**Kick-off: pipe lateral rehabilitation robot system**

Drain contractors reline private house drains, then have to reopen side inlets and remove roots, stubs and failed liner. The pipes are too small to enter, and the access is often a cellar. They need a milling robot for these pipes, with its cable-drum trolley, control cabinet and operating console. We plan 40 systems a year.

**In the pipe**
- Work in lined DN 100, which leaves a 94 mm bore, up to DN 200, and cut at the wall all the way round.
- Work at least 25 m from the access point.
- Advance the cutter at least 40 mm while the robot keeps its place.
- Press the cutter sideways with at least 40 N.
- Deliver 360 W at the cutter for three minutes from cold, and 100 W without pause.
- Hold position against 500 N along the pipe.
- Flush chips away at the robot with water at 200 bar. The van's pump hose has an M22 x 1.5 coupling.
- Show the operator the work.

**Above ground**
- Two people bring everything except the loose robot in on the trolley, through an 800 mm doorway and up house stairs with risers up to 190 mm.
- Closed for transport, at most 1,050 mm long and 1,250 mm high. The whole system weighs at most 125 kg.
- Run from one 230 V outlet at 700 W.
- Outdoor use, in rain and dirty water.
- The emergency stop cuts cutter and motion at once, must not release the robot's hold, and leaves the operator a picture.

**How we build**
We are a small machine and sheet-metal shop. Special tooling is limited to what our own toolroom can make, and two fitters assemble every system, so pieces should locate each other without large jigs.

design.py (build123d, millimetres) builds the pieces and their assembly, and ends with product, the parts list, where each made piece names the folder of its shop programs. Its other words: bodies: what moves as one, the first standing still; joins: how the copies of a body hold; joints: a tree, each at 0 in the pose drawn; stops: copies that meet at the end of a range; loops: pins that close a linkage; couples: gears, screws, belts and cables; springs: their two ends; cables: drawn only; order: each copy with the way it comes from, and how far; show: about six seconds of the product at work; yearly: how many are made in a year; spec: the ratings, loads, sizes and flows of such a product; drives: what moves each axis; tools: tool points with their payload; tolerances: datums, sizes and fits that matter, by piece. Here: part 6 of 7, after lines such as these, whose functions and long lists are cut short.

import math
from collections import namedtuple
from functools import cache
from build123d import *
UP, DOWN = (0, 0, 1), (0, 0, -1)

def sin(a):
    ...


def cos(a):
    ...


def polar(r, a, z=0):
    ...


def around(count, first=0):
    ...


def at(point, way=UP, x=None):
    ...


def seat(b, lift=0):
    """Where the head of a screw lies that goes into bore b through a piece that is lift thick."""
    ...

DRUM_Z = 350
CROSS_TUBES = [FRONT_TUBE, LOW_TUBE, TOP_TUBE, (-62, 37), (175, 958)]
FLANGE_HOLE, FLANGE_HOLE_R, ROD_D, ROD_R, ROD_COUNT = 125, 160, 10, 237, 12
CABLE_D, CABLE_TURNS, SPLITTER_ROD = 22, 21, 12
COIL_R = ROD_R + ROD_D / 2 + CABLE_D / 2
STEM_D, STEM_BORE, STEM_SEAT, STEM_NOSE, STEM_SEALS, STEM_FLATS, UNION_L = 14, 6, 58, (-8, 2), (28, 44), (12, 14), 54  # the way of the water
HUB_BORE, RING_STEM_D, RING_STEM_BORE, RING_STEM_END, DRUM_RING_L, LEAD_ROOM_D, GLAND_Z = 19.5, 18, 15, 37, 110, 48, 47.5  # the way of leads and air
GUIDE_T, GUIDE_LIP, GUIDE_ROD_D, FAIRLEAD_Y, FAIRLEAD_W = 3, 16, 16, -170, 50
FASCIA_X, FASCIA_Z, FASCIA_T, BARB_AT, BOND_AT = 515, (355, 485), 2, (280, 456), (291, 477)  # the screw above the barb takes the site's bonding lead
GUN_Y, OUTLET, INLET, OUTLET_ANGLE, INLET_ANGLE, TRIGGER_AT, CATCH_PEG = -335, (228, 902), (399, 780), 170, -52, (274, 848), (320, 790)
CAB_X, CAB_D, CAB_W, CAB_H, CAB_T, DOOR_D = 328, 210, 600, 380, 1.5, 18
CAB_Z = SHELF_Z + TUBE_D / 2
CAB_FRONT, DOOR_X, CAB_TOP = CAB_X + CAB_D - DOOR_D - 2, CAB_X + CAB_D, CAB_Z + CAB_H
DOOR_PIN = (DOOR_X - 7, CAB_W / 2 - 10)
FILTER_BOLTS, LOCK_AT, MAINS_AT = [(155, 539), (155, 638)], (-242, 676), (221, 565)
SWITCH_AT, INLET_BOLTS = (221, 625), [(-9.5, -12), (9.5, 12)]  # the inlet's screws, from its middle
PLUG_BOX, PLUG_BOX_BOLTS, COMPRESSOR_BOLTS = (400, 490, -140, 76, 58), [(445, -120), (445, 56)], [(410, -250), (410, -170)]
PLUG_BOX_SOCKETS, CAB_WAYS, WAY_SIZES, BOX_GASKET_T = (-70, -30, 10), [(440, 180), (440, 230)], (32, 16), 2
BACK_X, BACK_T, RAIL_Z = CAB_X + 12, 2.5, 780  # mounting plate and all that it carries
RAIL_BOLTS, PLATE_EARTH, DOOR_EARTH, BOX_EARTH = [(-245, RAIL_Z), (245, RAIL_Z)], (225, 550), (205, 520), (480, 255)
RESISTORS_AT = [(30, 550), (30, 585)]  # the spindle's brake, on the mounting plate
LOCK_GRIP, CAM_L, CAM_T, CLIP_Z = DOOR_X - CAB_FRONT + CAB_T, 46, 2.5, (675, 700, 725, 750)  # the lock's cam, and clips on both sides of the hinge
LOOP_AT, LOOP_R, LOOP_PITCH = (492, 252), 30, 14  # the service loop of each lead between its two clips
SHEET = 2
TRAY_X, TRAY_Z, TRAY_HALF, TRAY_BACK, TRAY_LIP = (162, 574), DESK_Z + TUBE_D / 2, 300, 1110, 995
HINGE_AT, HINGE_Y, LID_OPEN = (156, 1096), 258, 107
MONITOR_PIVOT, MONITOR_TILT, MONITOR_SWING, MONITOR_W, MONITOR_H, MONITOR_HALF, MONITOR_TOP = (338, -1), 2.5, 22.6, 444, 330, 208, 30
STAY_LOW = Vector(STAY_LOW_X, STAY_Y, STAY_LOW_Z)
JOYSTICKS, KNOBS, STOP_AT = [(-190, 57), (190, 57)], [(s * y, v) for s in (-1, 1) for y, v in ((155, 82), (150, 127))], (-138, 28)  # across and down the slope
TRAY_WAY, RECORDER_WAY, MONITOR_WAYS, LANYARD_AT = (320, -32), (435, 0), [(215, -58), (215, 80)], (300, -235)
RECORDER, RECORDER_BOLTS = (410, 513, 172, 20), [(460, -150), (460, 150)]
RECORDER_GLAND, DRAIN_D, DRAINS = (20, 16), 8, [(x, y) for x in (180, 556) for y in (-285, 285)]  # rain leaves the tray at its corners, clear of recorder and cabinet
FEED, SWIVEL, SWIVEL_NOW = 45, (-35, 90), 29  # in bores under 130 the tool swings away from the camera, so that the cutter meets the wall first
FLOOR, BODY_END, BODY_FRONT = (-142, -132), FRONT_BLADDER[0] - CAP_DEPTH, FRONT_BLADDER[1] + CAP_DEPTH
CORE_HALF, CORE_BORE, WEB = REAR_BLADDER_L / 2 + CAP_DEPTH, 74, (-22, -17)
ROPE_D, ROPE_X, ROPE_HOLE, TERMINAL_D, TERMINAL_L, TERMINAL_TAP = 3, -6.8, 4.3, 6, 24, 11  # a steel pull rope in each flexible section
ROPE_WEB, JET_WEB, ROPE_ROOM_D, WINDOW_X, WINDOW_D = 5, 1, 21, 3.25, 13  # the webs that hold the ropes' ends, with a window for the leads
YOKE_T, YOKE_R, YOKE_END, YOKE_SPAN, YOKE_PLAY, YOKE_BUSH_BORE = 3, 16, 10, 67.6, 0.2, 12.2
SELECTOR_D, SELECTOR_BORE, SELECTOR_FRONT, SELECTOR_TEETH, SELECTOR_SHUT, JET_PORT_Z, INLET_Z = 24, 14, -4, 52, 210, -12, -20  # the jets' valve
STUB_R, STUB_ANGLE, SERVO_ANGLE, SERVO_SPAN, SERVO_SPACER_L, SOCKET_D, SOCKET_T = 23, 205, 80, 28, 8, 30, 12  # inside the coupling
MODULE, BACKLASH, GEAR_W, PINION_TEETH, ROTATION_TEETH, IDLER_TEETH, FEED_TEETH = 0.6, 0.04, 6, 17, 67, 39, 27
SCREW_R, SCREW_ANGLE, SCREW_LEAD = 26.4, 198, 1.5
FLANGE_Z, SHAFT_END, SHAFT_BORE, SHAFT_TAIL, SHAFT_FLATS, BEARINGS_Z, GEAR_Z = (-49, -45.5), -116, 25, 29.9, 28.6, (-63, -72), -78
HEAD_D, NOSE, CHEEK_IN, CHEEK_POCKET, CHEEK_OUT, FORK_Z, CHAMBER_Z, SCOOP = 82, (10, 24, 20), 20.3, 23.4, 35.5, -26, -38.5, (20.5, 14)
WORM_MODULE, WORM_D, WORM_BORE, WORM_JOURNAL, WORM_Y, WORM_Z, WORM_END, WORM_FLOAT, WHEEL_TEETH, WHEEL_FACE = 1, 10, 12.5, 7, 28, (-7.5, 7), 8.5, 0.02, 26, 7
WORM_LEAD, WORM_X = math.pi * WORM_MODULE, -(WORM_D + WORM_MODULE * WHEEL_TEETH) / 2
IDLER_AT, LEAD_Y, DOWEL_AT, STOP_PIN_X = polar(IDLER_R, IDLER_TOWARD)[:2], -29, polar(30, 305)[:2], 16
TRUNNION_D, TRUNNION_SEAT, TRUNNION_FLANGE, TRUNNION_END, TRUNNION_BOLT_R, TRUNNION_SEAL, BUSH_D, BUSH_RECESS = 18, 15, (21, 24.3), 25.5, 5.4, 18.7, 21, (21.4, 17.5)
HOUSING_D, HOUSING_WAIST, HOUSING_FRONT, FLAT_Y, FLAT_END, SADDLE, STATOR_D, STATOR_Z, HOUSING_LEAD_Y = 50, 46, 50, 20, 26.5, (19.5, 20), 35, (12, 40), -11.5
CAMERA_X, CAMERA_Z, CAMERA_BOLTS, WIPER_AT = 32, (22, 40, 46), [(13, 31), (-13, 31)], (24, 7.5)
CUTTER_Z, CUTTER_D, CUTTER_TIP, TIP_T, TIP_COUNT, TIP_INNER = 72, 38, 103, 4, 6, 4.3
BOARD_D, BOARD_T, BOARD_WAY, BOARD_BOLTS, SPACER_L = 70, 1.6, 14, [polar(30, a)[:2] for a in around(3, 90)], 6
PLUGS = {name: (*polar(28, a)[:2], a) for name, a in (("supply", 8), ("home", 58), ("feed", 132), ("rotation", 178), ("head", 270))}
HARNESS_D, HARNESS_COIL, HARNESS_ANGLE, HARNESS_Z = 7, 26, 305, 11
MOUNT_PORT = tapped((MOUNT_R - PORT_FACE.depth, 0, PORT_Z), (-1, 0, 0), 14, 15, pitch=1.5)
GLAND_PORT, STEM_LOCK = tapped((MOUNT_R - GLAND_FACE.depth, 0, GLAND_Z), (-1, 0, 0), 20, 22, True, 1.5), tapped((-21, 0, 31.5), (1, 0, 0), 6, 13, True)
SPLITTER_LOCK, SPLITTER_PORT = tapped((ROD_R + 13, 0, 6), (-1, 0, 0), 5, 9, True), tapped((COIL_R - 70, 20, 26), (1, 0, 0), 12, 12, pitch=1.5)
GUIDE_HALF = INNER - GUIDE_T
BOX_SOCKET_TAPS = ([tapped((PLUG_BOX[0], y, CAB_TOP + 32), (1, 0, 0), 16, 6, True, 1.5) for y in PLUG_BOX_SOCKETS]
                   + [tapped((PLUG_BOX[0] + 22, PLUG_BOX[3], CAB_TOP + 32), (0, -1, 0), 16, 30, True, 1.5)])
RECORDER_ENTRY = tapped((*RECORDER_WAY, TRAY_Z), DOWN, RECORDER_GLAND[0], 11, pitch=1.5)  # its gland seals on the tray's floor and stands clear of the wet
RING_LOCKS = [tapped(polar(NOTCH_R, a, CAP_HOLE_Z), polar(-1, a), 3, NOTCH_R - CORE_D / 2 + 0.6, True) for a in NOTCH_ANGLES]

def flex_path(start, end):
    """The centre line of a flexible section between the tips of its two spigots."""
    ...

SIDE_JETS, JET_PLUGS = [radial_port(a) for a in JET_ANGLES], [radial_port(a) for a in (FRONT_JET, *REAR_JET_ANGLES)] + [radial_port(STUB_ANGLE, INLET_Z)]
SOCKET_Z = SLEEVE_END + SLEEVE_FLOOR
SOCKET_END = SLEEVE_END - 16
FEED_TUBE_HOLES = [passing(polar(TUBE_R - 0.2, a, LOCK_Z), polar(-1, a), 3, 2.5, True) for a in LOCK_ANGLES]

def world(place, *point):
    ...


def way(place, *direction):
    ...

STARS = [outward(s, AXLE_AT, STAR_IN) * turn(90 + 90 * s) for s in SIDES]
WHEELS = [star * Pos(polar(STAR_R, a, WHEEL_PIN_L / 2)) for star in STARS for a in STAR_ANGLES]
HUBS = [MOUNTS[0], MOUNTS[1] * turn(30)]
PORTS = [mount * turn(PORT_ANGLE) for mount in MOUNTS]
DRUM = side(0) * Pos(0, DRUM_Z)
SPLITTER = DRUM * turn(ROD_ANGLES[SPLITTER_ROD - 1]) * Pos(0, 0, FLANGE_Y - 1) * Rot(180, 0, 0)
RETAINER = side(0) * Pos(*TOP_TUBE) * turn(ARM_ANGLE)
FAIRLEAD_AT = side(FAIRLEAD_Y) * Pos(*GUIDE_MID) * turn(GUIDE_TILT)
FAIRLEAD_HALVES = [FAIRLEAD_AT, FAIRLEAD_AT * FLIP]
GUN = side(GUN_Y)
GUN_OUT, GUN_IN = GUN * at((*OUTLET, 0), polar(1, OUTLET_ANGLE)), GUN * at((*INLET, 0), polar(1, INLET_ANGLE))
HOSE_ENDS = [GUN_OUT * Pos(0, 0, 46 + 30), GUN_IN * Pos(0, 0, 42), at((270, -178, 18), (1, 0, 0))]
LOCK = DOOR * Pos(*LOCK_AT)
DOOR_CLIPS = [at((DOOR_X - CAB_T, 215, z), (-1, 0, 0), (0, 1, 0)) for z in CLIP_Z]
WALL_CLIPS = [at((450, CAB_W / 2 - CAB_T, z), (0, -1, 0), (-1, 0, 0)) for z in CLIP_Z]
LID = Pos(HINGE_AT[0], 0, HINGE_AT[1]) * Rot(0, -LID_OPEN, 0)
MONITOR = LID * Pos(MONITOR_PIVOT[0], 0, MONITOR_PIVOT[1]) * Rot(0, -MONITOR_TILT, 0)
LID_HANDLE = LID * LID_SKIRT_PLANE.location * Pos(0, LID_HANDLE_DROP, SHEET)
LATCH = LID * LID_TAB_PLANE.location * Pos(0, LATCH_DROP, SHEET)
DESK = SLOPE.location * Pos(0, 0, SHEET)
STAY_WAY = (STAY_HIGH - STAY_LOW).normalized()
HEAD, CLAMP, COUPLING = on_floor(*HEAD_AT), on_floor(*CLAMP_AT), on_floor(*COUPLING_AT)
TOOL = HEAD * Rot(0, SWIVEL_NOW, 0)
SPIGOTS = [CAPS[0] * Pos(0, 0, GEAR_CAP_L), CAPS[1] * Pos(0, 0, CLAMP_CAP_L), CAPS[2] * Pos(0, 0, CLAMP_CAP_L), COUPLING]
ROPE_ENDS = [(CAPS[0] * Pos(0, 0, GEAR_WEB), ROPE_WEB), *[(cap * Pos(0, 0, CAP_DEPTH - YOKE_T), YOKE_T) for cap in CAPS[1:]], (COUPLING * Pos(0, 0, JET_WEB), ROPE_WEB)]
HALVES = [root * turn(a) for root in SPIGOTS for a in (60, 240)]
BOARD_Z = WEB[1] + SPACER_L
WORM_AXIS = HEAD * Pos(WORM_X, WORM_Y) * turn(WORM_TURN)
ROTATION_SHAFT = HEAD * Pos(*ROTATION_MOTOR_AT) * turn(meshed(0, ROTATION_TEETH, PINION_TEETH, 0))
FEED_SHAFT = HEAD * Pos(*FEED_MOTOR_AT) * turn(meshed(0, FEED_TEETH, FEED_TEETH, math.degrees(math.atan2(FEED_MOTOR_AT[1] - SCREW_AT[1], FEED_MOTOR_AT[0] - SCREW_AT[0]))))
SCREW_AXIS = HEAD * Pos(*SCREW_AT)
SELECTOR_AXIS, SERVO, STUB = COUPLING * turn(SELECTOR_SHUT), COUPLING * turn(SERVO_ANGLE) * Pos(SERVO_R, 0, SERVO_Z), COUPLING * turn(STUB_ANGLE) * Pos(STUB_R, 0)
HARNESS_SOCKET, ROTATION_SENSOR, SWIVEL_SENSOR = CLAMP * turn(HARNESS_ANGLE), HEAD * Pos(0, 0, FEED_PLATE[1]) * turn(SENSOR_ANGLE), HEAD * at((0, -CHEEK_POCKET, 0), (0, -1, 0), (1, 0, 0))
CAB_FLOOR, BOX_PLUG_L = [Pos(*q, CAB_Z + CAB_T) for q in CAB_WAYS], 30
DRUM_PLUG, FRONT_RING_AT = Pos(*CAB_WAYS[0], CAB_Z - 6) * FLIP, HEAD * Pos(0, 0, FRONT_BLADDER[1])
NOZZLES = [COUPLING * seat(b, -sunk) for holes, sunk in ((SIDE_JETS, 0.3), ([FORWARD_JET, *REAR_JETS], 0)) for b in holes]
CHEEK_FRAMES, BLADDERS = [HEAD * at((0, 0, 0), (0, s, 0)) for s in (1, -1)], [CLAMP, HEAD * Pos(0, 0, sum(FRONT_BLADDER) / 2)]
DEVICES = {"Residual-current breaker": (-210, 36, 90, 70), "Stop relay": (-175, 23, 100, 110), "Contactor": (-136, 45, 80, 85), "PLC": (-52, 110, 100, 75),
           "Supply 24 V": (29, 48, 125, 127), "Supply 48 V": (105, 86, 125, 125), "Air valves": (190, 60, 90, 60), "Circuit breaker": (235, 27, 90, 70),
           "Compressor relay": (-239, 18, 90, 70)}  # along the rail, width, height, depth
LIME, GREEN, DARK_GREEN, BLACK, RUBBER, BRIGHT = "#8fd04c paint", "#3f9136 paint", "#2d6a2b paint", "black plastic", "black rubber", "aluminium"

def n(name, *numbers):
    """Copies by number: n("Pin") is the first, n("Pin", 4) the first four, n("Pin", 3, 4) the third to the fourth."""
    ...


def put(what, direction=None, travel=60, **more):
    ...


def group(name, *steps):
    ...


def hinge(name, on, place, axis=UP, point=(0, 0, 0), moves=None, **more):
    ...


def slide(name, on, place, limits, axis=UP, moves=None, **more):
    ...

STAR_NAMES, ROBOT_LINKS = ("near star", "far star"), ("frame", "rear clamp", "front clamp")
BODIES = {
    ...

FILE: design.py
    "spindle": ["Spindle-1", "Spindle rotor-1", "Tail bearing inner-1", *n("Spindle bearing inner", 2), "Slinger-1", "Cutter body-1", "Cutter lock screw-1", *n("Carbide tip", TIP_COUNT)],
    "wiper": ["Wiper-1"],
}

TUBE_NAMES = n("Cross tube", 5) + n("Seat tube", 4)
JOINS = [
    *[[f"Tube plug-{k + 1}", TUBE_NAMES[k % 9], "weld"] for k in range(18)],  # TIG
    *[[f"Seat sleeve-{k + 1}", f"Seat tube-{k // 2 + 1}", "weld"] for k in range(8)],
    *[[bracket, other, "weld"] for bracket in n("Axle bracket", 2) for other in ("Cross tube-1", "Cross tube-2", "Axle-1")],
    *[[arm, "Retainer bar-1", "weld"] for arm in n("Retainer arm", 2)], *[[rod, arm, "weld"] for rod in n("Guide rod", 2) for arm in ("Near guide arm-1", "Far guide arm-1")],
    ["Spring collar-1", "Cross tube-3", "clamp"],
    *[[f"Drum bearing {ring}", seat_, "press"] for ring, seat_ in (("inner-1", "Drum hub-1"), ("inner-2", "Drum hub-2"), ("outer-1", "Hub mount-1"), ("outer-2", "Far hub mount-1"))],
    ["Mount cap-1", "Far hub mount-1", "snap"], ["Drag ring-1", "Hub mount-1", "glue"], ["Gun body-1", "Gun holder-1", "rests"],
    ["Gun catch-1", "Gun trigger-1", "press"],  # the safety catch folds out on a pin, as part of the bought gun
    *[[f"{name}-1", "DIN rail-1", "snap"] for name in DEVICES], *[[end, "DIN rail-1", "clamp"] for end in n("End clamp", 2)],
    *[[nut, "Console tray-1", "press"] for nut in n("Tray nut", 4)], *[[nut, "Stay beam-1", "press"] for nut in n("Beam nut", 2)],
    *[[nut, "Mounting plate-1", "press"] for nut in n("Plate nut", 7)], *[[f"Cable clip-{k + 1}", ("Cabinet door-1", "Enclosure-1")[k // 4], "glue"] for k in range(8)],
    ["Latch keeper-1", "Console tray-1", "press"], ["Latch body-1", "Console lid-1", "press"], ["Stay pin-1", "Low stay foot-1", "press"],
    ["Stay pin-2", "High stay foot-1", "press"],
    *[[f"Hose clamp half-{k + 1}", "Front flexible section-1" if k < 4 else "Rear flexible section-1", "clamp"] for k in range(8)],
    *[[f"{name} bladder sleeve-1", f"{name} bladder-1", "glue"] for name in ("Rear", "Front")], ["Harness socket-1", "Clamp core-1", "glue"],
    *[[f"Yoke bush-{k}", f"Rope yoke-{k}", "glue"] for k in (1, 2)],
    *[[part, "Front body-1", "press"] for part in n("Screw bearing outer", 2) + n("Guide pin", 2)], *[[bush, "Feed plate-1", "press"] for bush in n("Pin bush", 2)],
    *[[part, "Feed plate-1", "glue"] for part in ("Home magnet-1", "Rotation sensor-1", "Slip ring stator-1")],
    ["Lead nut-1", "Feed plate-1", "glue"],  # screwed in, with thread lock
    ["Feed gear-1", "Feed motor shaft-1", "glue"], ["Rotation pinion-1", "Rotation motor shaft-1", "glue"],  # these six on flats, with retaining compound that lets go at 150 C
    ["Rotation gear-1", "Hollow shaft-1", "glue"], ["Swivel pinion-1", "Swivel motor shaft-1", "glue"], ["Pinion-1", "Worm-1", "glue"], ["Pinion-2", "Servo shaft-1", "glue"],
    *[[part, "Feed tube-1", "press"] for part in ("Rotation bearing outer-1", "Gear bearing outer-1", "Rotation seal-1", "Pinion bush-1", "Cage dowel-1")],
    *[[ring, "Hollow shaft-1", "press"] for ring in ("Rotation bearing inner-1", "Gear bearing inner-1")],
    *[[part, "Hollow shaft-1", "glue"] for part in ("Thrust pad-1", "Head socket-1", "Rotation magnet-1")],
    *[[part, "Swivel carrier-1", "press"] for part in ("Flange dowel-1", "Idler pin-1", "Pinion bush-2", "Worm bush-1", "Stop pin-1", *n("Swivel bush", 2))],
    ["Swivel sensor-1", "Swivel carrier-1", "glue"], ["Swivel magnet-1", "Trunnion-1", "glue"],
    *[[pin, "Clutch trunnion-1", "press"] for pin in n("Worm wheel dowel", 2)], ["Spindle stator-1", "Motor housing-1", "glue"], ["Spindle rotor-1", "Spindle-1", "glue"],
    *[[ring, "Spindle-1", "press"] for ring in ("Tail bearing inner-1", *n("Spindle bearing inner", 2), "Slinger-1")],
    *[[ring, "Bearing cap-1", "press"] for ring in (*n("Spindle bearing outer", 2), "Spindle seal-1")],
    *[[tip, "Cutter body-1", "solder"] for tip in n("Carbide tip", TIP_COUNT)],  # silver brazed by torch
]

ACROSS, FAIRLEAD_END, LATCH_LIFT = (0, 1, 0), GUIDE_HALF - GUIDE_T - GUIDE_LIP - FAIRLEAD_W / 2, 7
JOINTS = [
    *[hinge(f"{name} bend", ROBOT_LINKS[k], Pos(flex_path(SPIGOTS[3 - 2 * k], SPIGOTS[2 - 2 * k]) @ 0.5), moves=ROBOT_LINKS[k + 1], range=[-45, 45],
            flexes=f"{name.title()} flexible section-1",
            after={f"{other} bend": -45}) for k, (name, other) in enumerate((("rear", "front"), ("front", "rear")))],
    slide("feed", "front clamp", HEAD, [0, FEED], moves="feed tube"),
    hinge("rotation", "feed tube", HEAD, moves="carrier", after={"swivel": -SWIVEL_NOW}),
    hinge("swivel", "carrier", HEAD, ACROSS, moves="motor housing", range=[a - SWIVEL_NOW for a in SWIVEL]),
    hinge("spindle", "motor housing", TOOL),
    hinge("wiper", "motor housing", TOOL, point=(*WIPER_AT, CAMERA_Z[2]), range=[0, 70]),
    hinge("feed screw", "front clamp", SCREW_AXIS), hinge("feed motor", "front clamp", FEED_SHAFT), hinge("rotation motor", "feed tube", ROTATION_SHAFT),
    hinge("worm", "carrier", WORM_AXIS), hinge("idler", "carrier", HEAD * Pos(*IDLER_AT)), hinge("swivel motor", "carrier", HEAD),
    hinge("selector", "frame", COUPLING, range=[120 - SELECTOR_SHUT, 330 - SELECTOR_SHUT]), hinge("selector servo", "frame", SERVO),
    hinge("drum", "frame", DRUM, holds_by=["Drag ring-1", "Drum hub-1"]),
    hinge("retainer", "frame", RETAINER, range=[0, 15]),
    slide("fairlead", "frame", FAIRLEAD_AT, [-FAIRLEAD_END - FAIRLEAD_Y, FAIRLEAD_END - FAIRLEAD_Y], DOWN),
    *[hinge(name, "frame", star) for name, star in zip(STAR_NAMES, STARS)],  # they turn on stairs, and lift the trolley as they do
    *[hinge(f"wheel {k + 1}", STAR_NAMES[k // 3], wheel) for k, wheel in enumerate(WHEELS)],
    hinge("trigger", "frame", GUN, point=(*TRIGGER_AT, 0), range=[0, 12], holds_by="hand"),
    hinge("door", "frame", Pos(*DOOR_PIN, CAB_Z), range=[0, 127], lifts_off=True, after={"lock": 90}),
    hinge("lock", "door", LOCK, range=[0, 90], holds_by=["Door lock-1", "Lock insert-1"]),
    hinge("lid", "frame", LID, (0, -1, 0), range=[-LID_OPEN, 0], after={"monitor": -MONITOR_TILT, "latch": LATCH_LIFT}, holds_by=["Stay rod-1", "Stay tube-1"]),
    hinge("monitor", "lid", MONITOR, (0, -1, 0), range=[-MONITOR_TILT, MONITOR_SWING - MONITOR_TILT], holds_by=["Pivot bracket-1", "Pivot stud-1"]),
    slide("latch", "lid", LATCH, [0, LATCH_LIFT], holds_by="hand"),
    hinge("stay rod", "frame", Pos(STAY_LOW), ACROSS),
    slide("stay tube", "stay rod", at(STAY_LOW, STAY_WAY), [-122, 0]),
]
COUPLES = [
    {"follows": "feed screw", "drive": "feed", "ratio": -360 / SCREW_LEAD, "between": ["Lead screw-1", "Lead nut-1"], "unit": True},
    {"follows": "feed motor", "drive": "feed screw", "ratio": -1, "between": ["Feed gear-1", "Feed gear-2"]},
    {"follows": "rotation motor", "drive": "rotation", "ratio": -ROTATION_TEETH / PINION_TEETH, "between": ["Rotation pinion-1", "Rotation gear-1"]},
    {"follows": "worm", "drive": "swivel", "ratio": -WHEEL_TEETH, "between": ["Worm-1", "Worm wheel-1"]},
    {"follows": "idler", "drive": "worm", "ratio": -PINION_TEETH / IDLER_TEETH, "between": ["Idler-1", "Pinion-1"]},
    {"follows": "swivel motor", "drive": "idler", "ratio": -IDLER_TEETH / PINION_TEETH, "between": ["Swivel pinion-1", "Idler-1"]},
    {"follows": "selector servo", "drive": "selector", "ratio": -SELECTOR_TEETH / PINION_TEETH, "between": ["Pinion-2", "Selector-1"]},
]

NEAR, FAR, FORE, AFT = (0, -1, 0), (0, 1, 0), (1, 0, 0), (-1, 0, 0)
OUT = (NEAR, FAR)
AHEAD, BEHIND, TIP, TAIL = way(HEAD, *UP), way(HEAD, *DOWN), way(TOOL, *UP), way(TOOL, *DOWN)
CHEEKS, INTO_HOSE, INTO_CABLE = [way(HEAD, 0, s, 0) for s in (1, -1)], way(COUPLING, *UP), way(COUPLING, *DOWN)


def each_way(name, places, travel=30):
    """One step a copy, each along its own axis."""
    return [put(f"{name}-{k + 1}", way(place, *UP), travel) for k, place in enumerate(places)]


def pair(name, k):
    return [f"{name} inner-{k}", f"{name} outer-{k}"]


def plugged(k):
    sleeves = [put(n("Seat sleeve", 2 * k - 9, 2 * k - 8), DOWN)] if k >= len(CROSS_TUBES) else []
    return [put(TUBE_NAMES[k]), *sleeves, put(f"Tube plug-{k + 1}", NEAR), put(f"Tube plug-{k + 10}", FAR)]


def star_steps(k):
    wheels = range(3 * k + 1, 3 * k + 4)
    return group(STAR_NAMES[k], put(f"Star plate-{k + 1}"), put([f"Wheel pin-{w}" for w in wheels], OUT[k]), put([f"Wheel screw-{w}" for w in wheels], OUT[1 - k]),
                 put(f"Star hub-{k + 1}", OUT[k], 110),
                 *[put([f"Wheel rim-{w}", f"Tyre-{w}"], OUT[k], 80) for w in wheels], put(f"Star plate-{k + 3}", OUT[k]), put([f"Wheel screw-{w + 6}" for w in wheels], OUT[k]))


def hose_clamp(k):
    halves = HALVES[2 * k:2 * k + 2]
    return [*[put(f"Hose clamp half-{2 * k + j + 1}", way(half, 1, 0, 0)) for j, half in enumerate(halves)],
            *[put(f"Clamp screw-{2 * k + j + 1}", way(half, 1, 0, 0)) for j, half in enumerate(halves)]]


def rope_end(k):
    return [put(f"Rope terminal-{k + 1}", way(ROPE_ENDS[k][0], *UP)), put(f"Rope screw-{k + 1}", way(ROPE_ENDS[k][0], *DOWN))]


TROLLEY_STEPS = [
    group("front tube", *plugged(0)), group("low tube", *plugged(1)),
    group("undercarriage", put("Axle bracket-1"), put("@front tube", NEAR, 560), put("@low tube", NEAR, 560), put("Axle-1", NEAR, 560), put("Axle bracket-2", FAR, 130)),
    *[group(f"tube {k}", *plugged(k)) for k in range(2, 9)],
    group("retainer bar", put("Retainer bar-1"), put([n("Retainer arm", 2), "Spring anchor-1"], way(RETAINER, -1, 0, 0), 20)),
    group("retainer", put("@tube 2"), put("@retainer bar", NEAR, 360), *[put(f"Collar-{k + 1}", OUT[k], 280) for k in (0, 1)], put(n("Collar screw", 2), FORE, 20),
          put("Spring collar-1", NEAR, 200), put("Retainer spring-1", NEAR, 30)),
    group("cable guide", put("Near guide arm-1"), put(n("Guide rod", 2), FAR), put("Far guide arm-1", FAR)),
    group("water stem", put("Water stem-1"), put("Stem O-ring-1", NEAR), put("Stem O-ring-2", NEAR)),
    group("water union", put(["Water union-1", "Union rotor-1"]), put("Nose O-ring-1", NEAR), put("@water stem", NEAR), put("Drum water fitting-1", FAR)),
    group("mount 1", put("Hub mount-1"), put("Drag ring-1", FAR), put(pair("Drum bearing", 1), FAR), put("Hub water fitting-1", way(PORTS[0], *FORE)), put("Blanking screw-1", NEAR)),
    group("mount 2", put("Far hub mount-1"), put(pair("Drum bearing", 2), NEAR), put("Hub gland-1", way(PORTS[1], *FORE))),
    *[group(f"flange {k + 1}", put(f"Drum flange-{k + 1}"), put(f"Drum hub-{k + 1}", OUT[k]), put(n("Hub screw", 6 * k + 1, 6 * k + 6), OUT[k]),
            put(n("Hub nut", 6 * k + 1, 6 * k + 6), OUT[1 - k]), put(f"@mount {k + 1}", OUT[k]), put(unit, OUT[1 - k], 90), put(n("Hub unit screw", 3 * k + 1, 3 * k + 3), OUT[1 - k]),
            put(*lock)) for k, (unit, lock) in enumerate((("@water union", ("Stem screw-1", NEAR)), (["Drum slip ring-1", "Slip ring stem-1"], ("Stem lock screw-1", way(PORTS[1], *AFT)))))],
    group("first rod", put(f"Tie rod-{SPLITTER_ROD}"), put("Cable splitter-1", NEAR, 80), put("Splitter screw-1", way(SPLITTER, 1, 0, 0), 20),
          put("Drum water fitting-2", way(SPLITTER, -1, 0, 0), 20)),
    group("drum", put("@flange 1"), put("@first rod", FAR), put(n("Tie rod", SPLITTER_ROD - 1), FAR), put(n("Rod screw", ROD_COUNT), NEAR), put("@flange 2", FAR, 120),
          put(n("Rod screw", ROD_COUNT + 1, 2 * ROD_COUNT), FAR),
          put("Cable coil-1", in_place="wound")),
    group("fascia", put("Fascia-1"), put(["Air barb-1", "Fascia screw-1"], FORE), put(["Barb nut-1", "Fascia nut-1"], AFT)), star_steps(0), star_steps(1),
    put("Far side plate-1"), put("@drum", NEAR), put(n("Mount screw", 9, 16), FAR),
    *[step for k, name in ((0, "undercarriage"), (2, "retainer"), *[(k, f"tube {k}") for k in range(3, 9)])
      for step in (put(f"@{name}", (0, 0, 1) if k == 2 else NEAR, 200 if k == 2 else 60), put(n("Tube screw", k + 10, k + 10 + (k == 0)), FAR))],
    put("@cable guide", AFT, 150), put(n("Frame screw", 5, 6), FAR), put(n("Frame nut", 5, 6), path=[[0, -16, 0], [-300, 0, 400]]), put("@fascia", FORE, 150),
    put(n("Frame screw", 7, 8), FAR), put(n("Frame nut", 7, 8), path=[[0, -16, 0], [22, 0, 0], [0, 0, 700]]),
    put("Near side plate-1", NEAR), put([n("Mount screw", 8), n("Tube screw", 9), n("Frame screw", 4)], NEAR), put(n("Frame nut", 2), path=[[0, 16, 0], [-300, 0, 400]]),
    put(n("Frame nut", 3, 4), path=[[0, 16, 0], [22, 0, 0], [0, 0, 700]]),
    *[step for k in (0, 1) for step in (put(f"@{STAR_NAMES[k]}", OUT[k], 130), put(f"Axle cap-{k + 1}", OUT[k]), put(f"Axle screw-{k + 1}", OUT[k]), put(f"Handle-{k + 1}", OUT[k]),
                                        put(n("Grip screw", 2 * k + 1, 2 * k + 2), OUT[1 - k], 20))],
    put("Gun holder-1", NEAR), put(n("Holder screw", 2), NEAR), put("Mount cap-1", FAR),
    *[put(f"Fairlead half-{k + 1}", way(half, 0, 1, 0), 30) for k, half in enumerate(FAIRLEAD_HALVES)],
    put(n("Fairlead screw", 2), way(FAIRLEAD_AT, 0, 1, 0), 40), put(n("Fairlead nut", 2), path=[list(way(FAIRLEAD_AT, *q)) for q in ((0, -14, 0), (0, 0, -FAIRLEAD_W), (0, 120, 0))]),
]
CABINET_STEPS = [
    group("door", put("Cabinet door-1"), put(["Door lock-1", "Lock insert-1"], FORE), put(["Mains inlet-1", "Mains switch-1"], FORE), put(n("Inlet screw", 2), FORE),
          put(["Lock nut-1", n("Inlet nut", 2), "Panel nut-8", "Earth nut-2", n("Cable clip", 4)], AFT),
          put("Lock cam-1", AFT), put("Cam screw-1", AFT), put(["Spindle converter-1", "Mains filter-1"], AFT), put(n("Door screw", 6), FORE)),
    group("mounting plate", put("Mounting plate-1"), put(n("Plate nut", 7), AFT), put(["DIN rail-1", n("Brake resistor", 2)], FORE),
          put([n("Rail screw", 2), n("Resistor screw", 4), "Earth screw-1"], FORE),
          put("End clamp-1", NEAR, 330), put("End clamp-2", FAR, 120), put([f"{name}-1" for name in DEVICES], FORE)),
    group("plug box", put("Plug box-1"), *each_way("Console connector", [seat(b) for b in BOX_SOCKET_TAPS])),
    group("cabinet", put("Enclosure-1"), put([n("Handle", 3, 4), "Plug box gasket-1"], UP), put("@plug box", UP),
          put([n("Handle screw", 4), n("Cabinet screw", 2)], path=[[0, 0, -25], [250, 0, 0]]), put("@mounting plate", FORE, 220), put(n("Plate screw", 4), FORE, 200),
          put(["Drum socket-1", "Air gland-1"], path=[[0, 0, 30], [150, 0, 0]]), put(["Drum socket nut-1", "Air gland nut-1"], DOWN),
          put("Earth nut-1", path=[[0, 0, 15], [150, 0, 0]]), put(n("Cable clip", 5, 8), path=[[0, -25, 0], [150, 0, 0]]), put("Compressor-1", path=[[0, 0, 15], [180, 0, 0]]),
          put(n("Cabinet screw", 3, 4), DOWN), put("@door", path=[[0, 0, 11], [0, 8, 0], [120, 0, 0]])),
    put("@cabinet", path=[[0, 0, 14], [280, 0, 0]]), put(n("Seat screw", 4), DOWN, 40), put("Drum plug-1", DOWN, 40),
]
CONSOLE_STEPS = [
    group("beam", put("Stay beam-1"), put(n("Beam nut", 2), UP, 10)),
    group("panel", put("Control panel-1"), put(n("Grommet", 2), UP), put([n("Joystick", 2), "Emergency stop button-1", "Keyboard-1"], way(DESK, *UP)),
          *[put([f"Knob base-{k}", f"Knob-{k}"], way(DESK, *UP)) for k in range(1, 5)],
          put([n("Panel nut", 7), n("Console screw", 3, 4)], way(DESK, *DOWN), 30), put(["Low stay foot-1", "Lanyard screw-1"], UP),
          put("@beam", DOWN), put([n("Stay screw", 2), "Lanyard nut-1"], DOWN, 70)),
    group("monitor", put(["Monitor-1", "Monitor glass-1", "Monitor gasket-1"]), put(n("Monitor screw", 6), way(MONITOR, *DOWN)),
          *[put([f"Pivot bracket-{k + 1}", f"Pivot stud-{k + 1}"], OUT[k]) for k in (0, 1)], put("Monitor lever-1", NEAR)),
    group("lid", put("Console lid-1"), put(["Latch body-1", "Latch knob-1"], way(LATCH, *UP)), put("Handle-5", way(LID_HANDLE, *UP)),
          put(n("Handle screw", 5, 6), way(LID_HANDLE, *DOWN), 20),
          put("@monitor", way(LID, *DOWN), 200), put(n("Lid screw", 5, 8), way(LID, *UP))),
    group("stay", put("High stay foot-1"), put(["Stay rod-1", "Stay tube-1"], FAR), put("Stay pin-2", FAR)),
    group("console", put("Console tray-1"), put([n("Tray nut", 4), "Large grommet-1"], UP, 150), put("Latch keeper-1", FORE), put("Video recorder-1", DOWN),
          put([n("Console screw", 2), "Recorder gland-1"], UP), put(n("Panel post", 4), UP, 150), put(n("Post screw", 4), DOWN),
          put("@panel", UP, 150), put(n("Post screw", 5, 8), UP, 100), put(n("Beam screw", 2), DOWN),
          *[put([f"Hinge leaf-{k}", f"Hinge arm-{k}"], UP) for k in (1, 2)], put(n("Hinge screw", 4), AFT),
          put("@lid", way(LID, *UP), 200), put(n("Lid screw", 4), way(LID, *UP)), put("@stay", way(LID, *DOWN), 400), put(n("Lid screw", 9, 10), way(LID, *UP)),
          put("Stay pin-1", path=[[0, 15, 0], [60, 0, 200]])),
    put("@console", UP, 80), put(n("Seat screw", 5, 8), path=[[0, 0, -60], [400, 0, 0]]),
    group("gun", put([f"Gun {part}-1" for part in ("body", "trigger", "catch", "swivel")]), put(["Gun coupler-1", "Gun nipple-1"], way(GUN_OUT, *UP)),
          *[put([f"Hose nut-{k + 1}", f"Hose ferrule-{k + 1}"], way(end, *UP)) for k, end in enumerate(HOSE_ENDS[:2])]),
    put("@gun", path=[[0, 0, 12], [0, -80, 0]]), put(["Hose nut-3", "Hose ferrule-3"], FORE, 400),
]
ROBOT_STEPS = [
    group("cutter", put("Cutter body-1"), put(n("Carbide tip", TIP_COUNT), TIP)),
    group("shaft", put("Spindle-1"), put("Slinger-1", TAIL, 80)),
    group("cartridge", put("Bearing cap-1"), put("Cap O-ring-1", TAIL), put(pair("Spindle bearing", 1), TIP), put(pair("Spindle bearing", 2), TIP), put("Spindle circlip-1", TIP),
          put("Spindle seal-1", TIP), put("@shaft", TIP, 80),
          put("Spindle rotor-1", TAIL), put(pair("Tail bearing", 1), TAIL)),
    group("spindle motor", put("Motor housing-1"), put(["Spindle stator-1", "Tail spring-1"], TIP), put("@cartridge", TIP, 70), put(n("Bearing cap screw", 4), TIP),
          *[put(f"Seat O-ring-{k + 1}", CHEEKS[k]) for k in (0, 1)], put("Port O-ring-3", way(TOOL, 1, 0, 0)),
          put(["Front camera-1", "Camera bezel-1", "Camera window-1", "Wiper-1"], way(TOOL, 1, 0, 0)), put(n("Camera screw", 2), way(TOOL, 1, 0, 0))),
    *[group(f"trunnion {k + 1}", put(name), put(f"Trunnion O-ring-{k + 1}", CHEEKS[1 - k]), *[put(n("Worm wheel dowel", 2), CHEEKS[0])][k:])
      for k, name in enumerate(("Clutch trunnion-1", "Trunnion-1"))],
    group("hollow shaft", put("Hollow shaft-1"), put(["Swivel gearmotor-1", "Swivel motor shaft-1"], BEHIND, 90), put(n("Swivel motor screw", 2), AHEAD),
          put(["Swivel pinion-1", "Thrust pad-1"], AHEAD)),
    *[group(f"cover {k + 1}", put(f"Cheek cover-{k + 1}"), put(f"Cover O-ring-{k + 1}", CHEEKS[1 - k])) for k in (0, 1)],

    group("head", put("Swivel carrier-1"), put(["Idler pin-1", "Pinion bush-2", "Flange dowel-1", "Thrust pad-2"], BEHIND, 70), put("Stop pin-1", AHEAD), put("@spindle motor", TIP, 80),
          *[put(part, CHEEKS[k]) for k in (0, 1) for part in (f"Swivel bush-{k + 1}", f"@trunnion {k + 1}")],
          *[put(f"{part}-1", CHEEKS[0]) for part in ("Worm wheel", "Clutch spring", "Clutch washer", "Worm wheel screw")],
          put([n("Trunnion screw", 2), "Swivel magnet-1", "Swivel sensor-1"], CHEEKS[1]), put("Worm-1", BEHIND, 60, lead=WORM_LEAD, at=world(WORM_AXIS, 0, 0, 0)),
          put("Worm bush-1", BEHIND), put("Pinion-1", BEHIND), put("Idler-1", BEHIND),
          *[step for k in (0, 1) for step in (put(f"@cover {k + 1}", CHEEKS[k]), put([n("Cover screw", 4 * k + 1, 4 * k + 4), f"Grease plug-{k + 1}"], CHEEKS[k]))],
          put("Carrier gasket-1", BEHIND), put("@hollow shaft", BEHIND), put(n("Flange screw", 6), BEHIND), put("Worm adjuster-1", AHEAD, 20), put("Head socket-1", BEHIND),
          put("Rotation magnet-1", BEHIND)),
    # Both bearings are pressed into the bare feed tube, which stands on the anvil; warmed to 80 C, it then goes over the hollow shaft, with a sleeve on the rear inner ring
    group("feed tube", put("Feed tube-1"), put(pair("Gear bearing", 1), BEHIND, 100), put(["Pinion bush-1", "Cage dowel-1"], BEHIND, 80),
          put(pair("Rotation bearing", 1), AHEAD), put("Rotation seal-1", AHEAD)),
    group("motor plate", put("Motor plate-1"), put(["Rotation gearmotor-1", "Rotation motor shaft-1"], BEHIND), put(n("Rotation motor screw", 2), AHEAD),
          put("Rotation pinion-1", AHEAD), put(n("Cage post", 4), BEHIND), put(n("Motor plate screw", 4), AHEAD)),
    group("drive cage", put("Feed plate-1"), put(["Home magnet-1", n("Pin bush", 2)], BEHIND), put(["Lead nut-1", "Lead screw-1"], BEHIND, 70),
          put(["Slip ring stator-1", "Slip ring rotor-1"], AHEAD), put("Rotation sensor-1", AHEAD), put("@motor plate", AHEAD, 90), put(n("Feed plate screw", 4), BEHIND)),
    group("feed unit", put("@head"), put("@feed tube", BEHIND, 80), put("Rotation gear-1", BEHIND, 80), put("Circlip-1", BEHIND, 80),
          put("@drive cage", BEHIND, 80), *each_way("Feed tube screw", [HEAD * seat(b) for b in FEED_TUBE_HOLES])),
    group("gear cap", put("Gear cap-1"), *rope_end(0)), *[group(f"yoke {k}", put(f"Rope yoke-{k}"), put(f"Yoke bush-{k}", way(ROPE_ENDS[k][0], *UP)), *rope_end(k)) for k in (1, 2)],
    *[group(f"{name} bladder", put(f"{name} bladder-1"), put(f"{name} bladder sleeve-1", way(place, *UP), 100)) for name, place in zip(("Rear", "Front"), BLADDERS)],
    group("front clamp", put("Front body-1"), put(n("Guide pin", 2), BEHIND, 90), put(n("Guide band", 2), AHEAD, 50), put("Feed seal-1", AHEAD, 20), put("Scraper-1", AHEAD, 20),
          put(pair("Screw bearing", 1), AHEAD, 100), put(["Feed gearmotor-1", "Feed motor shaft-1"], AHEAD, 110),
          put([n("Feed motor screw", 2), "Home switch-1", "Air fitting-2"], BEHIND), put("@Front bladder", AHEAD, 100), put("Front ring-1", AHEAD),
          *[step for name in ("Lock pad", "Ring lock screw") for step in each_way(name, [FRONT_RING_AT * seat(b) for b in RING_LOCKS])],
          put("@feed unit", AHEAD, 120), put("Bearing spacer-1", BEHIND),
          put(pair("Screw bearing", 2), BEHIND), put("Feed gear-2", BEHIND), put("Lead screw lock nut-1", BEHIND), put("Feed gear-1", BEHIND), put("@gear cap", BEHIND),
          put("@cutter", TIP), put("Cutter lock screw-1", TIP)),
    group("rear clamp", put("Clamp core-1"), put(n("Board spacer", 3), way(CLAMP, *UP), 80), put("Node board-1", way(CLAMP, *UP), 80),
          put(n("Board screw", 3), way(CLAMP, *UP), 80), put("Harness socket-1", way(CLAMP, *UP)),
          put("Air fitting-1", path=[[0, 0, 8], [40 * v for v in way(CLAMP, *UP)]]), put("@Rear bladder", way(CLAMP, *UP), 100)),
    group("selector", put("Selector-1"), put("Selector O-ring-1", INTO_HOSE), put("Valve ring-1", INTO_HOSE)),
    group("stub", put("Water stub-1"), put("Stub collar O-ring-1", INTO_HOSE), put("Stub O-ring-2", INTO_CABLE), put("Stub O-ring-1", INTO_CABLE)),
    group("servo", put(["Selector servo-1", "Servo shaft-1"]), put("Pinion-2", INTO_HOSE)),
    group("jet body", put("Jet body-1"), *each_way("Jet nozzle", NOZZLES[:4]), *each_way("Jet plug", [COUPLING * seat(b) for b in JET_PLUGS]),
          put(["Coupling O-ring-1", n("Port O-ring", 2), n("Servo spacer", 2)], INTO_CABLE), put("@stub", INTO_CABLE), *rope_end(3), put("Jet body O-ring-1", INTO_CABLE),
          put("@selector", INTO_CABLE), put("@servo", INTO_CABLE), put(n("Servo screw", 2), INTO_CABLE)),
    group("sleeve", put("Coupling sleeve-1"), put([n("Jet nozzle", 5, 6), "Rear camera-1"], INTO_CABLE)),
    # Rope and leads are threaded through hose and cap, and fixed and plugged in while the rear clamp is open; the caps turn in the hoses, which are clamped once they are shut
    group("rear link", put("@jet body"), put("Rear flexible section-1", INTO_HOSE), put("Clamp cap-2", way(CLAMP, *UP)), put("@yoke 2", way(CLAMP, *UP))),
    group("robot", put("@front clamp"), put("Front flexible section-1", BEHIND), put("Clamp cap-1", way(CLAMP, *DOWN)), put("@yoke 1", way(CLAMP, *DOWN)),
          put("@rear clamp", way(CLAMP, *DOWN)), put("@rear link", way(CLAMP, *DOWN)), *[step for k in range(4) for step in hose_clamp(k)],
          put("Cable socket-1", INTO_CABLE), put("Socket O-ring-1", INTO_CABLE), put("@sleeve", INTO_CABLE, 90), put(n("Coupling screw", 5), INTO_HOSE, 40),
          put("Socket nut-1", INTO_CABLE)),
    put("@robot", NEAR), put(["Cable plug-1", "Union nut-1"], INTO_CABLE),
]
ORDER = TROLLEY_STEPS + CONSOLE_STEPS + CABINET_STEPS + ROBOT_STEPS  # leads and tubes are drawn in and plugged before each body is closed


def cable(d, finish, *stretches):
    """Each stretch is a body, a place and points (x, y, z) in it, or with the direction there (x, y, z, dx, dy, dz)."""
    return {"d": d, "finish": finish, "through": [[body, world(place, *q[:3]), *([way(place, *q[3:])] if len(q) > 3 else [])] for body, place, *points in stretches
        for q in points]}


def leads(*stretches):
    """A red and a black lead side by side; a motor's encoder or CAN cores are twisted with them."""
    return [cable(1, colour, *[(body, place * Pos(0, y), *points) for body, place, *points in stretches]) for y, colour in ((-0.55, "red plastic"), (0.55, BLACK))]


def under(name, x, y=0):
    """A terminal on the underside of a rail device, x from the mounting plate."""
    return (BACK_X + x, DEVICES[name][0] + y, RAIL_Z - DEVICES[name][2] / 2)


def link(d, finish, a, b, z):
    """A wire that hangs between two terminals down to height z."""
    return cable(d, finish, ("frame", HERE, (*a, *DOWN), ((a[0] + b[0]) / 2, (a[1] + b[1]) / 2, z), (*b, *UP)))


def over_hinge(k):
    """Through clip k on the door, once round a service loop that draws in as the door opens, and through its fellow on the wall."""
    eye = (-12, 0, 8, *FORE), (12, 0, 8, *FORE)
    loop = [(*polar(LOOP_R, 225 + a, -LOOP_PITCH * a / 360), *polar(1, 315 + a)) for a in range(-180, 181, 90)]
    return [("door", DOOR_CLIPS[k], *eye), ("frame", Pos(*LOOP_AT, CLIP_Z[k]), *loop), ("frame", WALL_CLIPS[k], *eye)]


def from_converter(k):
    return [("door", HERE, (DOOR_X - CAB_T - 8, 89, CLIP_Z[k], *FAR)), *over_hinge(k)]


def in_hose(k, x, y):
    """The way forward through the rear (0) or the front (1) flexible section, x and y off its middle."""
    first, last = SPIGOTS[3 - 2 * k], SPIGOTS[2 - 2 * k]
    path, bodies = flex_path(first, last), ROBOT_LINKS[k:k + 2]
    return [(bodies[u > 0.5], at(path @ u, path % u, UP), (x, y, 0, *UP)) for u in (0, 0.33, 0.67, 1)]


def from_board(plug):
    return ("rear clamp", CLAMP, (*PLUGS[plug][:2], BOARD_Z + BOARD_T, *UP))


def to_front_body(plug, x, y):
    """Out of a plug of the node board, through the harness's coil and the front flexible section."""
    return [from_board(plug), ("rear clamp", CLAMP, polar(16, PLUGS[plug][2], 10), (x, y, CORE_HALF - 10, *UP)), *in_hose(1, x, y)]


def to_harness(r, dz):
    return ("rear clamp", HARNESS_SOCKET, (r, -8, HARNESS_Z + dz, 0, 1, 0))


def from_coupling(x, y):
    """From the cable's socket through the selector, the windows at both ends of the rear flexible section, and the node board."""
    return [("frame", COUPLING, (x, y, SOCKET_Z + SOCKET_T, *UP), (x + 0.6, y, JET_PORT_Z, *UP), (x + WINDOW_X - 0.4, y, JET_WEB + 2, *UP)), *in_hose(0, x + WINDOW_X, y),
            ("rear clamp", CLAMP, (x + WINDOW_X, y, YOKE_T - CORE_HALF, *UP), (x, y, BOARD_Z + BOARD_T, *UP))]


def pull_rope(k):
    """Between the terminals of the rear (0) or the front (1) flexible section."""
    (first, a), (last, b) = ROPE_ENDS[3 - 2 * k], ROPE_ENDS[2 - 2 * k]
    return cable(ROPE_D, "stainless steel", (ROBOT_LINKS[k], first, (ROPE_X, 0, a + TERMINAL_L, *UP)), *in_hose(k, ROPE_X, 0)[1:3],
                 (ROBOT_LINKS[k + 1], last, (ROPE_X, 0, b + TERMINAL_L, *DOWN)))


def to_cheek(angle, x):
    """From the head's socket, past the swivel motor and up the far cheek."""
    start = polar(10.3, angle)[:2]
    return ("carrier", HEAD, (*start, SHAFT_END + 6, *UP), (*start, FLANGE_Z[0], *UP), (x, -20, CHAMBER_Z - 3, 0, -1, 0), (x, LEAD_Y, CHAMBER_Z + 6, *UP), (x, LEAD_Y - 1.2, -15, *UP))


def to_tool(angle, x):
    return [to_cheek(angle, x), ("carrier", HEAD, (x, LEAD_Y - 3, -6)),
            ("motor housing", TOOL, (x, -TRUNNION_END, 0, 0, 1, 0), (x, -TRUNNION_SEAT - 2, 0, 0, 1, 0), (x, HOUSING_LEAD_Y, 6, *UP))]


def to_console(k, dy, *rest):
    """From connector k of the plug box, down in a drip loop and up through the floor of the tray."""
    x, y, z = PLUG_BOX[0] - BOX_PLUG_L, PLUG_BOX_SOCKETS[k] + dy, BOX_SOCKET_TAPS[k].at[2]
    way_up = (TRAY_WAY[0] + 2 * dy, TRAY_WAY[1] + 8 * (k - 1))
    return ("frame", HERE, (x, y, z, *AFT), (335 + dy, y, z - 16, *AFT), (way_up[0] - 8, (y + way_up[1]) / 2, z + 20, *UP), (*way_up, TRAY_Z, *UP), *rest)


def to_plug_box(k, x, y):
    """Up through the roof at x, y to the back of connector k."""
    b = BOX_SOCKET_TAPS[k]
    return ("frame", HERE, (x, y, CAB_TOP - 4, *UP), (*(Vector(b.at) + Vector(b.way) * b.depth), *(-Vector(b.way))))


def into_recorder(x):
    """Down through its gland."""
    return ("frame", Pos(*RECORDER_WAY, TRAY_Z + SHEET), (x, 0, RECORDER_GLAND[1], *DOWN), (x, 0, -SHEET - RECORDER_ENTRY.depth, *DOWN))


def to_drum_socket(x, y):
    return ("frame", CAB_FLOOR[0], (x, y, 15, *DOWN))


def over(name, x, y=0):
    """A terminal on the top of a rail device."""
    return (BACK_X + x, DEVICES[name][0] + y, RAIL_Z + DEVICES[name][2] / 2, *UP)


def to_unit(q, z=0):
    return ("frame", DESK, (-q[0] + math.copysign(10, q[0]), q[1], z - 16, -math.copysign(1, q[0]), 0, 0))


HERE, GREY, BLUE, EARTH, CLEAR_TUBE = Pos(), "grey plastic", "blue plastic", "#9ab52a plastic", "#bcd8ee plastic"
FILTER_X, GEAR_ROOM, FERRITE = DOOR_X - CAB_T - 35, FLOOR[0] - 8, [(200, -85, 1094, 0, 1, -1), (200, -62, 1070, 0, 1, -1)]
VIDEO_SLACK = [(220, -90, 1000, *NEAR), (255, -125, 995, *FORE), (335, -35, 1018)]  # a bight under the panel, which the monitor draws on as it swings out
COIL_RISE = (0, 1, 2, 3, 5, 10, 14)  # at each sixth of a turn of the harness
HARNESS_X, AIR_WAY, FEED_WAY, HOME_WAY = 1.3, (6.2, -3.4), (3, 4.9), (6.4, 3.4)  # side by side in the front flexible section
# Rails and drivers:
#   230 V 10 A   sealed inlet > sealed switch > filter > RCBO > both supplies; earth from the filter to the door's stud, the enclosure's stud and the mounting plate
#   48 V 12 A    Supply 48 V > contactor > converter > spindle, 40 V three-phase, 9 A at most, with its thermistor;
#                3 x 2.5 mm2 to the coupling, 3 x 1.5 to the head's slip ring, 3 x 0.5 in PTFE behind it
#   24 V 20 A    Supply 24 V > circuit breaker: 3 A to PLC, stop relay and air valves; 3 A to recorder and monitor; 1 A to the rear camera;
#                2 A through the stop relay to the node board and the selector's servo;
#                10 A through the compressor relay to the compressor alone, on 2 x 1.5 mm2: 3.75 A running, held to 8 A as it starts
#   node board   a DRV8871 each for feed (0.36 A limit), rotation and swivel (0.43 A); the feed's encoder and home switch; the absolute angle sensors of rotation and swivel;
#                24 V through a 0.3 A resettable fuse to the front camera, and switches for its lamps and wiper. Worm, lead screw and gearheads hold the tool while the power is off.
#                The swivel's sensor reads the trunnion, so the angle stays known when the worm wheel's clutch slips
#   video        on coax of its own, past the node board: front camera > head socket > slip ring > harness > harness socket > cable socket, where the rear camera's joins it;
#                both > combination cable > drum slip ring > hub cable > drum socket > plug box > recorder > monitor
#   PLC          joysticks and knobs in; the compressor relay's input and the air valves out; converter, servo and node board on CAN
#   stop button  two contacts > stop relay, which drops the node board's 24 V and the contactor, whose break contacts then brake the spindle; monitor and rear camera stay on, the bladders stay filled
# Beside the cores, the combination cable holds a DN 8 water hose, an aramid rope, an air tube for each bladder, and a breather tube that vents the robot's inside as the feed moves.
# Two 1.5 mm jets take 30 l/min at 120 bar; with 45 bar lost in hose and coupling they help the hand that pushes the cable with 70 N.
CABLES = [
    # the combination cable runs from the splitter through the coil on the drum, and on to the plug in the coupling
    cable(CABLE_D, "#2f4a4e rubber", ("frame", HERE, (COIL_R * sin(25), FAIRLEAD_Y, DRUM_Z - COIL_R * cos(25), -cos(25), 0, -sin(25)),
                                      (-20, FAIRLEAD_Y, DRUM_Z - COIL_R - CABLE_D, *AFT)), ("fairlead", FAIRLEAD_AT, (0, -20, 0, 0, 1, 0), (0, 20, 0, 0, 1, 0)),
          ("frame", HERE, (-420, -182, 90), (-485, -265, 73), (-472, -370, 58), (-408, -463, 50)), ("frame", COUPLING, (0, 0, SOCKET_END - 45, *UP), (0, 0, SOCKET_END - 10, *UP))),
    # water: van or pump > gun > near hub > drum > coupling > jets
    cable(17, RUBBER, ("frame", HOSE_ENDS[1], (0, 0, 34, *UP), (0, 0, 64, *UP)),
          ("frame", HERE, (514, -340, 613), (550, -340, 518), (579, -335, 429), (588, -310, 347), (577, -270, 280), (548, -234, 218), (515, -210, 174), (463, -192, 157),
           (414, -183, 100), (385, -180, 40)),
          ("frame", HOSE_ENDS[2], (0, 0, 64, *DOWN), (0, 0, 34, *DOWN))),
    cable(13, RUBBER, ("frame", HOSE_ENDS[0], (0, 0, 34, *UP), (0, 0, 64, *UP)),
          ("frame", HERE, (-46, -330, 889), (-135, -323, 829), (-205, -314, 744), (-235, -306, 640), (-223, -296, 545), (-180, -286, 465)),
          ("frame", PORTS[0] * seat(MOUNT_PORT), (0, 0, 75, *DOWN))),
    cable(13, RUBBER, ("drum", HUBS[0], (0, 0, -UNION_L - 40, *DOWN)), ("drum", SPLITTER, (28, 5, 140), (78, 12, 118), (100, 18, 55)),
          ("drum", SPLITTER * seat(SPLITTER_PORT), (0, 0, 40, *DOWN))),
    # mains
    cable(7, GREY, ("door", HERE, (DOOR_X - 28, *MAINS_AT, *AFT), (482, 224, 595), (DOOR_X - 22, SWITCH_AT[0] + 5, SWITCH_AT[1], *FORE))),
    cable(7, GREY, ("door", HERE, (DOOR_X - 22, SWITCH_AT[0] - 5, SWITCH_AT[1], *AFT), (474, 188, 595), (FILTER_X, 160, 560, *FORE))),
    cable(7, GREY, ("door", HERE, (DOOR_X - 14, 155, 648, *UP)), *over_hinge(0),
          ("frame", HERE, (398, 258, 660), (385, 190, 650), (380, -130, 660), (*under("Residual-current breaker", 22, -8), *UP))),
    link(7, GREY, under("Residual-current breaker", 45, 8), under("Supply 24 V", 40), 672),
    link(7, GREY, under("Residual-current breaker", 45, -8), under("Supply 48 V", 45, -25), 640),
    cable(3.5, EARTH, ("door", HERE, (520, 180, 540, *FAR), (DOOR_X - 7, DOOR_EARTH[0], DOOR_EARTH[1] + 4, *DOWN))),
    # the door's earth strap stands in an arch, which is its slack for the open door
    cable(3.5, EARTH, ("door", HERE, (DOOR_X - 7, DOOR_EARTH[0] + 4, DOOR_EARTH[1], *FAR)),
          ("frame", HERE, (524, 255, 555, *UP), (502, 255, 580, *AFT), (*BOX_EARTH, 555, *DOWN), (*BOX_EARTH, CAB_Z + CAB_T + 10, *DOWN))),
    cable(3.5, EARTH, ("frame", HERE, (BOX_EARTH[0] - 4, BOX_EARTH[1], CAB_Z + CAB_T + 5, *AFT), (420, 258, 515), (BACK_X + BACK_T + 2, *PLATE_EARTH, *AFT))),
    # 48 V and the spindle
    link(8, RUBBER, under("Supply 48 V", 75, 0), under("Contactor", 62, 10), 685),
    cable(8, RUBBER, *from_converter(2), ("frame", HERE, (405, 255, 710), (420, 170, 680), (430, -90, 660), (*under("Contactor", 62, -10), *UP))),
    cable(8, RUBBER, *from_converter(3), ("frame", HERE, (385, 272, 715), (392, 235, 620), (430, 187, 560)), to_drum_socket(0, 6)),
    # the spindle's brake: contactor > resistors > the spindle's leads at the drum socket
    *[cable(3, RUBBER, ("frame", HERE, (*under("Contactor", 12, dy), *DOWN), (BACK_X + BACK_T + 10, y - 40, z, *FAR))) for (y, z), dy in zip(RESISTORS_AT, (8, 14))],
    *[cable(3, RUBBER, ("frame", HERE, (BACK_X + BACK_T + 10, y + 40, z, *FAR), middle), to_drum_socket(*end))
      for (y, z), middle, end in zip(RESISTORS_AT, ((395, 140, 530), (390, 145, 552)), ((-6, -9), (-12, 1)))],
    # 24 V, CAN and video
    link(4, BLUE, under("Supply 24 V", 85, 8), under("Circuit breaker", 50, -4), 690), link(4, BLUE, under("Circuit breaker", 38, 4), under("PLC", 50, 40), 676),
    link(4, BLUE, under("Circuit breaker", 26, -4), under("Stop relay", 85, 4), 625), link(4, BLUE, under("Stop relay", 30, 4), under("Contactor", 25, -10), 708),
    link(4, BLUE, under("PLC", 20, 45), under("Air valves", 20, -15), 690),
    cable(5, BLUE, ("frame", HERE, (*under("Circuit breaker", 58, 8), *DOWN), (415, 205, 695), (440, 60, 690), (425, -180, 690), (*under("Compressor relay", 55), *UP))),
    link(3, BLUE, under("PLC", 35, -40), under("Compressor relay", 20), 690),
    cable(5, BLUE, ("frame", HERE, (*under("Compressor relay", 38), *DOWN), (392, -200, 660), (COMPRESSOR_BOLTS[0][0], -160, CAB_Z + CAB_T + 92, *DOWN))),
    cable(4, BLUE, *from_converter(1), ("frame", HERE, (412, 255, 682), (420, 60, 620), (*under("PLC", 50, 15), *UP))),
    cable(4, BLUE, ("frame", HERE, (*under("Stop relay", 55, -4), *DOWN), (400, -130, 698), (*under("PLC", 50, -30), *UP))),
    cable(4, GREY, ("frame", HERE, (*under("PLC", 35, 0), *DOWN), (400, 60, 590)), to_drum_socket(-7, -3)),
    cable(4, BLUE, ("frame", HERE, (*under("Stop relay", 75, -6), *DOWN), (445, -60, 610), (445, 120, 575)), to_drum_socket(0, -8)),
    cable(3, BLUE, ("frame", HERE, (*under("Circuit breaker", 15, 4), *DOWN), (380, 215, 590)), to_drum_socket(-9, 7)),
    cable(5, RUBBER, ("frame", CAB_FLOOR[0], (7, -3, 15, *UP)), ("frame", HERE, (472, 140, 640), (474, 110, 800), (468, 10, CAB_TOP - 20)), to_plug_box(3, 452, -14)),
    cable(13, GREY, ("frame", DRUM_PLUG, (0, 0, 40, *UP)), ("frame", HERE, (385, 225, 385), (290, 272, 385)), ("frame", PORTS[1] * seat(GLAND_PORT), (0, 0, 26, *DOWN), (0, 0, -9, *DOWN))),
    *[cable(d, finish, ("frame", PORTS[1], (GLAND_PORT.at[0] - 9, 4 * sin(a), GLAND_Z + 4 * cos(a), *AFT), (12, 4 * sin(a), GLAND_Z + 4 * cos(a), *AFT),
                        (-4 * cos(a), 4 * sin(a), RING_STEM_END - 4, *DOWN), (-4 * cos(a), 4 * sin(a), -20, *DOWN)))
      for a, (d, finish) in zip(around(6), [(4, GREY)] + [(3.4, BLACK), (3, CLEAR_TUBE)] * 2 + [(3.4, BLACK)])],
    cable(13, GREY, ("drum", HUBS[1], (0, 0, -DRUM_RING_L, *DOWN)), ("drum", SPLITTER, (30, -30, 250), (80, -55, 110), (130, -30, 40), (COIL_R - 70, -15, 30, 1, 0, 0))),
    *[cable(4, GREY, ("frame", HERE, over(name, x, dy), (420, (DEVICES[name][0] + y) / 2, CAB_TOP - 16)), to_plug_box(k, 440, y))
      for name, x, dy, k, y in (("PLC", 40, -20, 0, -50), ("Stop relay", 70, 0, 1, -40), ("PLC", 40, 20, 2, -20))],
    *[cable(4, GREY, ("frame", HERE, over("Circuit breaker", x), (BACK_X + x + 10, 195, CAB_TOP - 16, *NEAR), (x + 385, 25, CAB_TOP - 16, *NEAR)), to_plug_box(k, 440, y))
      for x, k, y in ((30, 1, -30), (45, 3, -10))],
    # air: compressor or barb > valves > far hub > drum > a line to each bladder
    cable(6, CLEAR_TUBE, ("frame", HERE, (COMPRESSOR_BOLTS[0][0], -225, CAB_Z + CAB_T + 100, *FAR), (440, -120, 600), (420, 130, 640), (*under("Air valves", 35, -15), *UP))),
    cable(8, CLEAR_TUBE, ("frame", HERE, (FASCIA_X - 10, *BARB_AT, *AFT), (465, 262, 445), (*CAB_WAYS[1], CAB_Z - 8, *UP), (*CAB_WAYS[1], CAB_Z + 26, *UP), (400, 225, 620),
                          (*under("Air valves", 35, 18), *UP))),
    *[cable(4, CLEAR_TUBE, ("frame", HERE, (*under("Air valves", 42, y), *DOWN), (420, 190 + y, 610)), to_drum_socket(9, y)) for y in (2, 8)],
    # console
    *[cable(4, GREY, to_console(k, 0, (345, q[0] / 2, 1004), (385, q[0], 1004)), ("frame", DESK, (-q[0], q[1] - 10, -16, 0, 1, 0))) for k, q in zip((0, 2), JOYSTICKS)],
    *[cable(3.5, GREY, to_console(2 * (q[0] > 0), 3 if q[1] < 100 else -3, (375, q[0] / 2.5, 990 + q[1] / 25)), to_unit(q)) for q in KNOBS],
    cable(4, GREY, to_console(1, -3, (350, -70, 1008)), to_unit(STOP_AT)),
    cable(4, GREY, ("frame", DESK, (0, 50, 0, *DOWN)), into_recorder(3)),
    cable(6, RUBBER, ("frame", seat(BOX_SOCKET_TAPS[3]), (0, 0, BOX_PLUG_L, *UP)), ("frame", HERE, (430, 138, 888), (460, 150, 915), (465, 135, TRAY_Z - RECORDER[3], *UP))),
